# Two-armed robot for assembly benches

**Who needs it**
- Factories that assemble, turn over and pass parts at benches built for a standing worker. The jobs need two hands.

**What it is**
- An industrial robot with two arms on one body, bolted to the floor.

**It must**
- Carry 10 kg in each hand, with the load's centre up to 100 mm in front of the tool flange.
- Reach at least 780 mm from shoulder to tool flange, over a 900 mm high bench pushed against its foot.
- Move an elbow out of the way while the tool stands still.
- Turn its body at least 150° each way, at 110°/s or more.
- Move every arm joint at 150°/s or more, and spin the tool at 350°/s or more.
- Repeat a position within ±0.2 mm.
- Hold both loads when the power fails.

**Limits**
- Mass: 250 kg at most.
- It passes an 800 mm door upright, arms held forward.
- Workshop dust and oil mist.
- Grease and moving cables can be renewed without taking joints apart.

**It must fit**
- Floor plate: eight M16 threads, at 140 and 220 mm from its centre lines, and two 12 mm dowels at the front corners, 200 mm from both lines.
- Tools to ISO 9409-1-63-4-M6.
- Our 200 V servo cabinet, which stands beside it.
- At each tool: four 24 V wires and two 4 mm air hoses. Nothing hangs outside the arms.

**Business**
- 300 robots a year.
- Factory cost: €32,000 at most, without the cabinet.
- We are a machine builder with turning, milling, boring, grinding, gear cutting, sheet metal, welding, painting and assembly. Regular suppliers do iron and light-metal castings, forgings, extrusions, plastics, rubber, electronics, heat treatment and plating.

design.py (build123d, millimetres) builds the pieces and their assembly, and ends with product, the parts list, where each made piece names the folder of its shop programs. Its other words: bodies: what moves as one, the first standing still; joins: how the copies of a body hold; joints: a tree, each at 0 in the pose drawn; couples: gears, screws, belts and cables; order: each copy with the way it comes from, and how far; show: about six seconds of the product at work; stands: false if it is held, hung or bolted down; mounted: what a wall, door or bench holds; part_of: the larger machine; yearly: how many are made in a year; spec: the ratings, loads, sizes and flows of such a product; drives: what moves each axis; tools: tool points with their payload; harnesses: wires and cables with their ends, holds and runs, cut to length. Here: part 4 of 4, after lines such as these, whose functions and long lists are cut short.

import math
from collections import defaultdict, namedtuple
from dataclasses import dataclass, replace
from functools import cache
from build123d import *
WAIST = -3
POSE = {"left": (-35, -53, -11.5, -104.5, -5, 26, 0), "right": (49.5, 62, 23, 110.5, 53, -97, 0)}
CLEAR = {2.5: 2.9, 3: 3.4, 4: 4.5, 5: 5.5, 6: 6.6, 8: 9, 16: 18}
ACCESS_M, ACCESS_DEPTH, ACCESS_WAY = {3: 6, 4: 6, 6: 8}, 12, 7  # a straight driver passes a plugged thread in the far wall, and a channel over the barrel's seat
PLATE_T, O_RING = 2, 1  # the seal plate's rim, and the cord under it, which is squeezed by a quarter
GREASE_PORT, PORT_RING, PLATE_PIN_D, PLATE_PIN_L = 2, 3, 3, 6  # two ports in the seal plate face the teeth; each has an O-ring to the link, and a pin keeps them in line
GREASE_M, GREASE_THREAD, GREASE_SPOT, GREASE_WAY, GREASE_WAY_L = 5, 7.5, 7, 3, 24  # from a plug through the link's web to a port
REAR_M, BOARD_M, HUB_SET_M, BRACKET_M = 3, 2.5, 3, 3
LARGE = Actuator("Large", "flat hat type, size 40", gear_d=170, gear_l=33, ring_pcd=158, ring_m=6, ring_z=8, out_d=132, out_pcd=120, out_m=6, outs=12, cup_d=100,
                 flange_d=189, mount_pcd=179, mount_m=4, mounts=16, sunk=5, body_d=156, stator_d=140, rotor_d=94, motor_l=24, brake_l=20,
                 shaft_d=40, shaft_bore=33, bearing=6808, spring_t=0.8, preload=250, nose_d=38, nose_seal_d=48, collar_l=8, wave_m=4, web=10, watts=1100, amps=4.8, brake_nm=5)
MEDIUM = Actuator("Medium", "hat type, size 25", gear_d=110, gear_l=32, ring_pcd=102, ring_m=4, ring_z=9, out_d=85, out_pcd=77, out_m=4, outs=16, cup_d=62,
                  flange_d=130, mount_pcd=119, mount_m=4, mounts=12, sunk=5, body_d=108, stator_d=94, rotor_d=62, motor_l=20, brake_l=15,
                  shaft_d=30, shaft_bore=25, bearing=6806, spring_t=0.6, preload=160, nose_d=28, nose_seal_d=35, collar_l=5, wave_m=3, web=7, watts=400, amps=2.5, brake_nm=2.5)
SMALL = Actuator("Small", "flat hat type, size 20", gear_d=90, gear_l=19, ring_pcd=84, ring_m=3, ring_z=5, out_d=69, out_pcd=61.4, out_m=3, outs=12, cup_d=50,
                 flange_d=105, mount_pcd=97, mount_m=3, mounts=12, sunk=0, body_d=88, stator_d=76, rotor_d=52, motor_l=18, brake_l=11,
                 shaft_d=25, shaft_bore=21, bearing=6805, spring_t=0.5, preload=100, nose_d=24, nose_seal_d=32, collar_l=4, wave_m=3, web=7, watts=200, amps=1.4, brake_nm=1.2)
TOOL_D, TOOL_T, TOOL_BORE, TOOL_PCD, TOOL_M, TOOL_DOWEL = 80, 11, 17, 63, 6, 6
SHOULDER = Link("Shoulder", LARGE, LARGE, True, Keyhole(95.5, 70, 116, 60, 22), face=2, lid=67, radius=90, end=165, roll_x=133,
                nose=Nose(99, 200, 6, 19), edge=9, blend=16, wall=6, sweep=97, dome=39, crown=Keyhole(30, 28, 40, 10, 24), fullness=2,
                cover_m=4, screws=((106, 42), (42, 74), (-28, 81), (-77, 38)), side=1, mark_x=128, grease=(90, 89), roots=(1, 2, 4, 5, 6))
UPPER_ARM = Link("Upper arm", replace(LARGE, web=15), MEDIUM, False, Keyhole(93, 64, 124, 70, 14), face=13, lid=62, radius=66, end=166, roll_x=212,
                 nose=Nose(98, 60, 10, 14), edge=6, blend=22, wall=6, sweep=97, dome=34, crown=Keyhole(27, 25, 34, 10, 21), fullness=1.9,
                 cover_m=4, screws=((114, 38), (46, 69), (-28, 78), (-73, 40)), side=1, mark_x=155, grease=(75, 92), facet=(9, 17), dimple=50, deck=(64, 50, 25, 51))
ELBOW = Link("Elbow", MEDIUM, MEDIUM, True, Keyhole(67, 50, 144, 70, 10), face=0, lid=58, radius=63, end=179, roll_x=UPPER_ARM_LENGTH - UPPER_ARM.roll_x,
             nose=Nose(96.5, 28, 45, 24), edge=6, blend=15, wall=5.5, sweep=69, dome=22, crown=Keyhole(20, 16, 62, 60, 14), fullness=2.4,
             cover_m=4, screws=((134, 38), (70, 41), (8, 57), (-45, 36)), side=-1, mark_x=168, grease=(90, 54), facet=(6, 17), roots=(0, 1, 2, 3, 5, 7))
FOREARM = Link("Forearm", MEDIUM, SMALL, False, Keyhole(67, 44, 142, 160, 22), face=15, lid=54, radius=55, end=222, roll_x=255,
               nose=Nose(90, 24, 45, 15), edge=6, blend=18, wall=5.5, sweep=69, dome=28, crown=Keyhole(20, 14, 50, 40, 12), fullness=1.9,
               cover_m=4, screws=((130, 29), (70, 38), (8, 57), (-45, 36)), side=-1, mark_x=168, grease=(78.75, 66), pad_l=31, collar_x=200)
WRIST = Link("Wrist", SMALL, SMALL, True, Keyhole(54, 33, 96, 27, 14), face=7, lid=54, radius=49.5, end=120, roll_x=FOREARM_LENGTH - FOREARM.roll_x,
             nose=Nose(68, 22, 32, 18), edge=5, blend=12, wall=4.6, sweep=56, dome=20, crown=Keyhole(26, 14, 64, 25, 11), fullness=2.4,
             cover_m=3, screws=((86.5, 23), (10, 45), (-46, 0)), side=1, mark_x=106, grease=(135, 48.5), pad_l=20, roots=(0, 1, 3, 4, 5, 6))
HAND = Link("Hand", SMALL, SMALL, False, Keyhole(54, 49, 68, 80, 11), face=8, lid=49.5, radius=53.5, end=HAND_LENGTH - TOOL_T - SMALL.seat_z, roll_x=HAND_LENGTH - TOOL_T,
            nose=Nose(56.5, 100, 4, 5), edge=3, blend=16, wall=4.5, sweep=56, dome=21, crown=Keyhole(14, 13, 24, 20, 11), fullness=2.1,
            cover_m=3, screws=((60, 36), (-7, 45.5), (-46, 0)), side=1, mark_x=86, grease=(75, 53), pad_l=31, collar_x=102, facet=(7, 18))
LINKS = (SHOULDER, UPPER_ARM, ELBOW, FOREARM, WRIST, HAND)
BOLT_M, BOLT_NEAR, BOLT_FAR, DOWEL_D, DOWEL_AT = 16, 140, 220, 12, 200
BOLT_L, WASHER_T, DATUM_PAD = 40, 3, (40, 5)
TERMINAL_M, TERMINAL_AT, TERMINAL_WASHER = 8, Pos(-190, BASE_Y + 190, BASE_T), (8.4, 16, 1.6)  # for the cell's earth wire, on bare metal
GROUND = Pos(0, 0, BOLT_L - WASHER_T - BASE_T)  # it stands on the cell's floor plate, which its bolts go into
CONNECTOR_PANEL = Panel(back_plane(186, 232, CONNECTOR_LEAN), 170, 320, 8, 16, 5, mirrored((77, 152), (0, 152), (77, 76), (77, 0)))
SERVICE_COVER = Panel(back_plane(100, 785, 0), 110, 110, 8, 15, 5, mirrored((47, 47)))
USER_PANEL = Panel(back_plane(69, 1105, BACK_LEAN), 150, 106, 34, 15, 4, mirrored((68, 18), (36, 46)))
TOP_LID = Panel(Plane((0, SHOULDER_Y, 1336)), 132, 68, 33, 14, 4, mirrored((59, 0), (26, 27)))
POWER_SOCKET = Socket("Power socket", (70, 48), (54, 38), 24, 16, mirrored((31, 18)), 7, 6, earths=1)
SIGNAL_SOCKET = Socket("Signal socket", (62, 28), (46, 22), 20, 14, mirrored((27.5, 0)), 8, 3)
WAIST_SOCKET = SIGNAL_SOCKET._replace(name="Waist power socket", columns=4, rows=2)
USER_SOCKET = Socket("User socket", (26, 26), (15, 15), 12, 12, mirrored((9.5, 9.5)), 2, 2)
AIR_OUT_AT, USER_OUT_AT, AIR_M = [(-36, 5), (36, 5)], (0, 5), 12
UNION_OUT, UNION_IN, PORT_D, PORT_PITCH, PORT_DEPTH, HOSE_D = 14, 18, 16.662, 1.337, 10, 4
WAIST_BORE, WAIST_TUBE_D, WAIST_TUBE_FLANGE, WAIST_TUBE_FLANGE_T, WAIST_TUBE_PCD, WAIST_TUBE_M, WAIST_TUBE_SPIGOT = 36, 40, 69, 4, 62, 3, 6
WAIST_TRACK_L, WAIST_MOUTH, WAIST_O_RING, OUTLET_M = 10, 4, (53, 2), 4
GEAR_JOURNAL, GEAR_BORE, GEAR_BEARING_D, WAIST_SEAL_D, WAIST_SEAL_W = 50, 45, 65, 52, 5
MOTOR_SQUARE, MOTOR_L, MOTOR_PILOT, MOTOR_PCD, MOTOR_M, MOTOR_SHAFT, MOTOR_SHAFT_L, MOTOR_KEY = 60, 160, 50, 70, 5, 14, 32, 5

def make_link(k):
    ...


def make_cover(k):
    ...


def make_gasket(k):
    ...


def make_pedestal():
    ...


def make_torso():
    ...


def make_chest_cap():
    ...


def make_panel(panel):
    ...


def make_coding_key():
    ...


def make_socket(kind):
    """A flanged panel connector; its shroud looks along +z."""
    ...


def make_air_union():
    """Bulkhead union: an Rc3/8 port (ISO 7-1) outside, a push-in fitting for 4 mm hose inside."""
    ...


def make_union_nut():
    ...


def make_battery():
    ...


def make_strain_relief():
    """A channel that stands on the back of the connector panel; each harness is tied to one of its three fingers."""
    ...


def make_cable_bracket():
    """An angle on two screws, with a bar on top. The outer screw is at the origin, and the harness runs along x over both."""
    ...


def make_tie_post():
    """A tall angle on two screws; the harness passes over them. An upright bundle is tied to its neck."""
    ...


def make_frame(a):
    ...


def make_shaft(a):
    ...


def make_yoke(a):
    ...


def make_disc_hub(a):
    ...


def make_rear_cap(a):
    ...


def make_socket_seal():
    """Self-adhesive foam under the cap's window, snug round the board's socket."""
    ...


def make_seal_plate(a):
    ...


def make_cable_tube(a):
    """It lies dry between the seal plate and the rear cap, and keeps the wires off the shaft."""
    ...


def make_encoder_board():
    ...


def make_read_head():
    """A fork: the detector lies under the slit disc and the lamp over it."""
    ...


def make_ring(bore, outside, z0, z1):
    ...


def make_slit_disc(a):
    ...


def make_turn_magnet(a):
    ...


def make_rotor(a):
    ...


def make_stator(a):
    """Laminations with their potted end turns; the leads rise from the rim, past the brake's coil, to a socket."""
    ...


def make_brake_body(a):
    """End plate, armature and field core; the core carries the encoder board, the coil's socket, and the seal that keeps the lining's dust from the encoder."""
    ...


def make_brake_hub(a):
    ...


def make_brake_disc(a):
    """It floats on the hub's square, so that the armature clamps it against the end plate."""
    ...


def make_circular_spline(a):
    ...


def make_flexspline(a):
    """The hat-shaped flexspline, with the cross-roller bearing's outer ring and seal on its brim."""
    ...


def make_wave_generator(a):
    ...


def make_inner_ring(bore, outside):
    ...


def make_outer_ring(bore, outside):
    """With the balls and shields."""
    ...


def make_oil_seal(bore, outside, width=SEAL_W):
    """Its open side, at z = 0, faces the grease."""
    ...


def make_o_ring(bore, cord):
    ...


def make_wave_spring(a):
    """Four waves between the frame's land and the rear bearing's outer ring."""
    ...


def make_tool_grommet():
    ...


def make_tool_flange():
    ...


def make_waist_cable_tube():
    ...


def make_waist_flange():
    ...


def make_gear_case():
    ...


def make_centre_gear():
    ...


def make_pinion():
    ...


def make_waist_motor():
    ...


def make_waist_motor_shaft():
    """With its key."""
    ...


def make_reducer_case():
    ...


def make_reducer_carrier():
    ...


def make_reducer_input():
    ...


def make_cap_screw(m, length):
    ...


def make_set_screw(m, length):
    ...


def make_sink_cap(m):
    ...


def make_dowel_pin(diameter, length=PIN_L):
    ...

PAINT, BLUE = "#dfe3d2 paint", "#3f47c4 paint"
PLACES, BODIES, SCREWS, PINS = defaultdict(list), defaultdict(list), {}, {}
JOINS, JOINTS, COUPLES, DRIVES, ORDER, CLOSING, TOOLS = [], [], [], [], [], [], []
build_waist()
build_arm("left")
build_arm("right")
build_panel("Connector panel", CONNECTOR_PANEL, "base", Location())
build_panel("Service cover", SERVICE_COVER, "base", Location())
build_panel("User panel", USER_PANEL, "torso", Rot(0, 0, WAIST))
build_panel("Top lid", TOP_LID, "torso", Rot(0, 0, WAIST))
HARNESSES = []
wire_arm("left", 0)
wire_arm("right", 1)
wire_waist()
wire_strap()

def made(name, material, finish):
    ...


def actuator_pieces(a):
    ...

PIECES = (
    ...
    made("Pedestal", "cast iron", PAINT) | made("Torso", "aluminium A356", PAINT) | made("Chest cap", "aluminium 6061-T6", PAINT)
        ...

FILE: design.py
    | {"Union nut": {"bought": f"ISO4035 M{AIR_M}x1"},
       "Floor washer": {"bought": f"ISO7089 M{BOLT_M}", "finish": PAINT}, "Set screw M3x4": {"bought": "ISO4026 M3x4"},
       **{f"Grease plug M{m}x6": {"bought": f"ISO4026 M{m}x6", "finish": "blackened steel"} for m in (OUTLET_M, GREASE_M)},
       f"Painted grease plug M{GREASE_M}x6": {"bought": f"ISO4026 M{GREASE_M}x6", "finish": PAINT}, **{f"Access plug M{m}x6": {"bought": f"ISO4026 M{m}x6", "finish": PAINT} for m in ACCESS_M.values()},
       "Earth washer": {"bought": f"ISO7089 M{TERMINAL_M}", "finish": "zinc steel"}, "Port O-ring": {"bought": f"ORING {PORT_RING}x{O_RING}"},
       f"Dowel pin {PLATE_PIN_D}x{PLATE_PIN_L}": {"bought": f"ISO2338 {PLATE_PIN_D}x{PLATE_PIN_L}"}} | SCREWS | PINS)
for size in (LARGE, MEDIUM, SMALL):
    PIECES |= actuator_pieces(size)
for link in LINKS:
    PIECES |= made(f"{link.name} link", "aluminium A356", PAINT) | made(f"{link.name} cover", "PC-ABS", PAINT if link is WRIST else BLUE) | made(f"{link.name} gasket", "foam", "black rubber")


APART, HOLDING, LIFTED = (-42, -36, -25, -58, 14, -90), (-39, -53, -35, -67, 30, -68), (-115, -33, 20, -98, -14, -52)


def move(seconds, waist, left, right=None):
    right = right or [-angle for angle in left]
    angles = {f"{side} A{axis}": goal[axis - 1] - POSE[side][axis - 1] for side, goal in (("left", left), ("right", right)) for axis in range(1, 8)}
    return {"move": {"waist": waist - WAIST, **angles}, "seconds": seconds}


def copies(piece, shape):
    return [GROUND * where * shape for where in PLACES[piece]]


if __name__ == "__main__":
    assembly = Compound(children=[
        *copies("Pedestal", make_pedestal()),  # Pedestal
        *copies("Torso", make_torso()),  # Torso
        *copies("Chest cap", make_chest_cap()),  # Chest cap
        *copies("Connector panel", make_panel(CONNECTOR_PANEL)),  # Connector panel
        *copies("Service cover", make_panel(SERVICE_COVER)),  # Service cover
        *copies("User panel", make_panel(USER_PANEL)),  # User panel
        *copies("Top lid", make_panel(TOP_LID)),  # Top lid
        *copies("Shoulder link", make_link(SHOULDER)),  # Shoulder link
        *copies("Shoulder cover", make_cover(SHOULDER)),  # Shoulder cover
        *copies("Shoulder gasket", make_gasket(SHOULDER)),  # Shoulder gasket
        *copies("Upper arm link", make_link(UPPER_ARM)),  # Upper arm link
        *copies("Upper arm cover", make_cover(UPPER_ARM)),  # Upper arm cover
        *copies("Upper arm gasket", make_gasket(UPPER_ARM)),  # Upper arm gasket
        *copies("Elbow link", make_link(ELBOW)),  # Elbow link
        *copies("Elbow cover", make_cover(ELBOW)),  # Elbow cover
        *copies("Elbow gasket", make_gasket(ELBOW)),  # Elbow gasket
        *copies("Forearm link", make_link(FOREARM)),  # Forearm link
        *copies("Forearm cover", make_cover(FOREARM)),  # Forearm cover
        *copies("Forearm gasket", make_gasket(FOREARM)),  # Forearm gasket
        *copies("Wrist link", make_link(WRIST)),  # Wrist link
        *copies("Wrist cover", make_cover(WRIST)),  # Wrist cover
        *copies("Wrist gasket", make_gasket(WRIST)),  # Wrist gasket
        *copies("Hand link", make_link(HAND)),  # Hand link
        *copies("Hand cover", make_cover(HAND)),  # Hand cover
        *copies("Hand gasket", make_gasket(HAND)),  # Hand gasket
        *copies("Tool flange", make_tool_flange()),  # Tool flange
        *copies("Large frame", make_frame(LARGE)),  # Large frame
        *copies("Large shaft", make_shaft(LARGE)),  # Large shaft
        *copies("Large yoke", make_yoke(LARGE)),  # Large yoke
        *copies("Large disc hub", make_disc_hub(LARGE)),  # Large disc hub
        *copies("Large rear cap", make_rear_cap(LARGE)),  # Large rear cap
        *copies("Large stator", make_stator(LARGE)),  # Large stator
        *copies("Large rotor", make_rotor(LARGE)),  # Large rotor
        *copies("Large brake body", make_brake_body(LARGE)),  # Large brake body
        *copies("Large brake disc", make_brake_disc(LARGE)),  # Large brake disc
        *copies("Large slit disc", make_slit_disc(LARGE)),  # Large slit disc
        *copies("Large flexspline", make_flexspline(LARGE)),  # Large flexspline
        *copies("Large circular spline", make_circular_spline(LARGE)),  # Large circular spline
        *copies("Large wave generator", make_wave_generator(LARGE)),  # Large wave generator
        *copies("Large wave spring", make_wave_spring(LARGE)),  # Large wave spring
        *copies("Large brake hub", make_brake_hub(LARGE)),  # Large brake hub
        *copies("Large read head", make_read_head()),  # Large read head
        *copies("Large turn magnet", make_turn_magnet(LARGE)),  # Large turn magnet
        *copies("Large seal plate", make_seal_plate(LARGE)),  # Large seal plate
        *copies("Large front seal", make_oil_seal(LARGE.nose_d, LARGE.nose_seal_d)),  # Large front seal
        *copies("Large O-ring", make_o_ring(LARGE.o_ring_d, O_RING)),  # Large O-ring
        *copies("Large cable tube", make_cable_tube(LARGE)),  # Large cable tube
        *copies("Large bearing outer ring", make_outer_ring(LARGE.shaft_d, LARGE.bearing_d)),  # Large bearing outer ring
        *copies("Large bearing inner ring", make_inner_ring(LARGE.shaft_d, LARGE.bearing_d)),  # Large bearing inner ring
        *copies("Large oil seal", make_oil_seal(LARGE.shaft_d, LARGE.seal_d)),  # Large oil seal
        *copies("Large dust seal", make_oil_seal(LARGE.dust_track_d, LARGE.dust_seal_d)),  # Large dust seal
        *copies("Medium frame", make_frame(MEDIUM)),  # Medium frame
        *copies("Medium shaft", make_shaft(MEDIUM)),  # Medium shaft
        *copies("Medium yoke", make_yoke(MEDIUM)),  # Medium yoke
        *copies("Medium disc hub", make_disc_hub(MEDIUM)),  # Medium disc hub
        *copies("Medium rear cap", make_rear_cap(MEDIUM)),  # Medium rear cap
        *copies("Medium stator", make_stator(MEDIUM)),  # Medium stator
        *copies("Medium rotor", make_rotor(MEDIUM)),  # Medium rotor
        *copies("Medium brake body", make_brake_body(MEDIUM)),  # Medium brake body
        *copies("Medium brake disc", make_brake_disc(MEDIUM)),  # Medium brake disc
        *copies("Medium slit disc", make_slit_disc(MEDIUM)),  # Medium slit disc
        *copies("Medium flexspline", make_flexspline(MEDIUM)),  # Medium flexspline
        *copies("Medium circular spline", make_circular_spline(MEDIUM)),  # Medium circular spline
        *copies("Medium wave generator", make_wave_generator(MEDIUM)),  # Medium wave generator
        *copies("Medium wave spring", make_wave_spring(MEDIUM)),  # Medium wave spring
        *copies("Medium brake hub", make_brake_hub(MEDIUM)),  # Medium brake hub
        *copies("Medium read head", make_read_head()),  # Medium read head
        *copies("Medium turn magnet", make_turn_magnet(MEDIUM)),  # Medium turn magnet
        *copies("Medium seal plate", make_seal_plate(MEDIUM)),  # Medium seal plate
        *copies("Medium front seal", make_oil_seal(MEDIUM.nose_d, MEDIUM.nose_seal_d)),  # Medium front seal
        *copies("Medium O-ring", make_o_ring(MEDIUM.o_ring_d, O_RING)),  # Medium O-ring
        *copies("Medium cable tube", make_cable_tube(MEDIUM)),  # Medium cable tube
        *copies("Medium bearing outer ring", make_outer_ring(MEDIUM.shaft_d, MEDIUM.bearing_d)),  # Medium bearing outer ring
        *copies("Medium bearing inner ring", make_inner_ring(MEDIUM.shaft_d, MEDIUM.bearing_d)),  # Medium bearing inner ring
        *copies("Medium oil seal", make_oil_seal(MEDIUM.shaft_d, MEDIUM.seal_d)),  # Medium oil seal
        *copies("Medium dust seal", make_oil_seal(MEDIUM.dust_track_d, MEDIUM.dust_seal_d)),  # Medium dust seal
        *copies("Small frame", make_frame(SMALL)),  # Small frame
        *copies("Small shaft", make_shaft(SMALL)),  # Small shaft
        *copies("Small yoke", make_yoke(SMALL)),  # Small yoke
        *copies("Small disc hub", make_disc_hub(SMALL)),  # Small disc hub
        *copies("Small rear cap", make_rear_cap(SMALL)),  # Small rear cap
        *copies("Small stator", make_stator(SMALL)),  # Small stator
        *copies("Small rotor", make_rotor(SMALL)),  # Small rotor
        *copies("Small brake body", make_brake_body(SMALL)),  # Small brake body
        *copies("Small brake disc", make_brake_disc(SMALL)),  # Small brake disc
        *copies("Small slit disc", make_slit_disc(SMALL)),  # Small slit disc
        *copies("Small flexspline", make_flexspline(SMALL)),  # Small flexspline
        *copies("Small circular spline", make_circular_spline(SMALL)),  # Small circular spline
        *copies("Small wave generator", make_wave_generator(SMALL)),  # Small wave generator
        *copies("Small wave spring", make_wave_spring(SMALL)),  # Small wave spring
        *copies("Small brake hub", make_brake_hub(SMALL)),  # Small brake hub
        *copies("Small read head", make_read_head()),  # Small read head
        *copies("Small turn magnet", make_turn_magnet(SMALL)),  # Small turn magnet
        *copies("Small seal plate", make_seal_plate(SMALL)),  # Small seal plate
        *copies("Small front seal", make_oil_seal(SMALL.nose_d, SMALL.nose_seal_d)),  # Small front seal
        *copies("Small O-ring", make_o_ring(SMALL.o_ring_d, O_RING)),  # Small O-ring
        *copies("Small cable tube", make_cable_tube(SMALL)),  # Small cable tube
        *copies("Small bearing outer ring", make_outer_ring(SMALL.shaft_d, SMALL.bearing_d)),  # Small bearing outer ring
        *copies("Small bearing inner ring", make_inner_ring(SMALL.shaft_d, SMALL.bearing_d)),  # Small bearing inner ring
        *copies("Small oil seal", make_oil_seal(SMALL.shaft_d, SMALL.seal_d)),  # Small oil seal
        *copies("Small dust seal", make_oil_seal(SMALL.dust_track_d, SMALL.dust_seal_d)),  # Small dust seal
        *copies("Encoder board", make_encoder_board()),  # Encoder board
        *copies("Cable bracket", make_cable_bracket()),  # Cable bracket
        *copies("Gear case", make_gear_case()),  # Gear case
        *copies("Centre gear", make_centre_gear()),  # Centre gear
        *copies("Pinion", make_pinion()),  # Pinion
        *copies("Waist motor", make_waist_motor()),  # Waist motor
        *copies("Waist motor shaft", make_waist_motor_shaft()),  # Waist motor shaft
        *copies("Reducer case", make_reducer_case()),  # Reducer case
        *copies("Reducer carrier", make_reducer_carrier()),  # Reducer carrier
        *copies("Reducer input", make_reducer_input()),  # Reducer input
        *copies("Air union", make_air_union()),  # Air union
        *copies("Union nut", make_union_nut()),  # Union nut
        *copies("Battery", make_battery()),  # Battery
        *copies("Waist cable tube", make_waist_cable_tube()),  # Waist cable tube
        *copies("Waist O-ring", make_o_ring(*WAIST_O_RING)),  # Waist O-ring
        *copies("Waist flange", make_waist_flange()),  # Waist flange
        *copies("Tie post", make_tie_post()),  # Tie post
        *copies("Waist bearing outer ring", make_outer_ring(GEAR_JOURNAL, GEAR_BEARING_D)),  # Waist bearing outer ring
        *copies("Waist bearing inner ring", make_inner_ring(GEAR_JOURNAL, GEAR_BEARING_D)),  # Waist bearing inner ring
        *copies("Waist oil seal", make_oil_seal(WAIST_TUBE_D, WAIST_SEAL_D, WAIST_SEAL_W)),  # Waist oil seal
        *copies("Pinion washer", make_ring(CLEAR[MOTOR_M], 20, 0, 2)),  # Pinion washer
        *copies("Floor washer", make_ring(BOLT_M + 1, 30, 0, WASHER_T)),  # Floor washer
        *copies("Power socket", make_socket(POWER_SOCKET)),  # Power socket
        *copies("Signal socket", make_socket(SIGNAL_SOCKET)),  # Signal socket
        *copies("Waist power socket", make_socket(WAIST_SOCKET)),  # Waist power socket
        *copies("Coding key", make_coding_key()),  # Coding key
        *copies("User socket", make_socket(USER_SOCKET)),  # User socket
        *copies("Port plug", make_set_screw(PORT_D, PORT_DEPTH)),  # Port plug
        *copies("Set screw M3x4", make_set_screw(HUB_SET_M, 4)),  # Set screw M3x4
        *copies("Grease plug M4x6", make_set_screw(OUTLET_M, 6)),  # Grease plug M4x6
        *copies("Grease plug M5x6", make_set_screw(GREASE_M, 6)),  # Grease plug M5x6
        *copies("Painted grease plug M5x6", make_set_screw(GREASE_M, 6)),  # Painted grease plug M5x6
        *copies("Access plug M6x6", make_set_screw(6, 6)),  # Access plug M6x6
        *copies("Access plug M8x6", make_set_screw(8, 6)),  # Access plug M8x6
        *copies("Port O-ring", make_o_ring(PORT_RING, O_RING)),  # Port O-ring
        *copies("Socket seal", make_socket_seal()),  # Socket seal
        *copies("Tool grommet", make_tool_grommet()),  # Tool grommet
        *copies("Earth washer", make_ring(*TERMINAL_WASHER[:2], 0, TERMINAL_WASHER[2])),  # Earth washer
        *copies("Earth screw M8x16", make_cap_screw(8, 16)),  # Earth screw M8x16
        *copies("Painted screw M3x20", make_cap_screw(3, 20)),  # Painted screw M3x20
        *copies("Painted screw M4x10", make_cap_screw(4, 10)),  # Painted screw M4x10
        *copies("Painted screw M5x12", make_cap_screw(5, 12)),  # Painted screw M5x12
        *copies("Painted screw M16x40", make_cap_screw(16, 40)),  # Painted screw M16x40
        *copies("Screw M2.5x6", make_cap_screw(2.5, 6)),  # Screw M2.5x6
        *copies("Screw M3x6", make_cap_screw(3, 6)),  # Screw M3x6
        *copies("Screw M3x8", make_cap_screw(3, 8)),  # Screw M3x8
        *copies("Screw M3x10", make_cap_screw(3, 10)),  # Screw M3x10
        *copies("Screw M3x12", make_cap_screw(3, 12)),  # Screw M3x12
        *copies("Screw M3x30", make_cap_screw(3, 30)),  # Screw M3x30
        *copies("Screw M3x35", make_cap_screw(3, 35)),  # Screw M3x35
        *copies("Screw M3x40", make_cap_screw(3, 40)),  # Screw M3x40
        *copies("Screw M4x5", make_cap_screw(4, 5)),  # Screw M4x5
        *copies("Screw M4x8", make_cap_screw(4, 8)),  # Screw M4x8
        *copies("Screw M4x10", make_cap_screw(4, 10)),  # Screw M4x10
        *copies("Screw M4x12", make_cap_screw(4, 12)),  # Screw M4x12
        *copies("Screw M4x16", make_cap_screw(4, 16)),  # Screw M4x16
        *copies("Screw M4x30", make_cap_screw(4, 30)),  # Screw M4x30
        *copies("Screw M5x12", make_cap_screw(5, 12)),  # Screw M5x12
        *copies("Screw M5x16", make_cap_screw(5, 16)),  # Screw M5x16
        *copies("Screw M6x20", make_cap_screw(6, 20)),  # Screw M6x20
        *copies("Screw M6x25", make_cap_screw(6, 25)),  # Screw M6x25
        *copies("Screw M6x30", make_cap_screw(6, 30)),  # Screw M6x30
        *copies("Screw M6x35", make_cap_screw(6, 35)),  # Screw M6x35
        *copies("Screw M8x25", make_cap_screw(8, 25)),  # Screw M8x25
        *copies("Dowel pin 3x6", make_dowel_pin(PLATE_PIN_D, PLATE_PIN_L)),  # Dowel pin 3x6
        *copies("Dowel pin 3x10", make_dowel_pin(3)),  # Dowel pin 3x10
        *copies("Dowel pin 4x10", make_dowel_pin(4)),  # Dowel pin 4x10
        *copies("Dowel pin 5x10", make_dowel_pin(5)),  # Dowel pin 5x10
        *copies("Screw cap M3", make_sink_cap(3)),  # Screw cap M3
        *copies("Screw cap M4", make_sink_cap(4)),  # Screw cap M4
        *copies("Screw cap M6", make_sink_cap(6)),  # Screw cap M6
        *copies("Strain relief", make_strain_relief()),  # Strain relief
    ])

product = {
    "name": "Dual-arm industrial robot, 15 axes, 10 kg an arm",
    "yearly": 300,
    "pieces": PIECES,
    "bodies": dict(BODIES),
    "joins": JOINS,  # screws have threadlocker; panels, lids, threaded plugs and the waist's flanges have liquid gasket
    "joints": JOINTS,  # the ranges are the controller's, which also keeps the arms off the body and off each other
    "couples": COUPLES,
    "drives": DRIVES,
    "tools": TOOLS,
    "harnesses": HARNESSES,
    "order": ORDER + CLOSING,  # the floor bolts hold it on the assembly stand first, and on the cell's floor later
    "show": [move(1.1, -80, (*APART, -90)), move(0.5, -80, (*HOLDING, -90)), move(0.8, -80, (*LIFTED, -90)), move(2, 90, (*LIFTED, 90)),
             move(0.8, 90, (*HOLDING, 90)), move(0.5, 90, (*APART, 90)), move(1.2, WAIST, POSE["left"], POSE["right"])],
    "stands": False,
    "mounted": ["Pedestal-1"],
    "part_of": "robot cell with a steel floor plate",
    "spec": {"grams": 220000, "volts": 200, "mates": [["Tool flange-1", f"PCD {TOOL_PCD}"], ["Tool flange-2", f"PCD {TOOL_PCD}"]]},
}
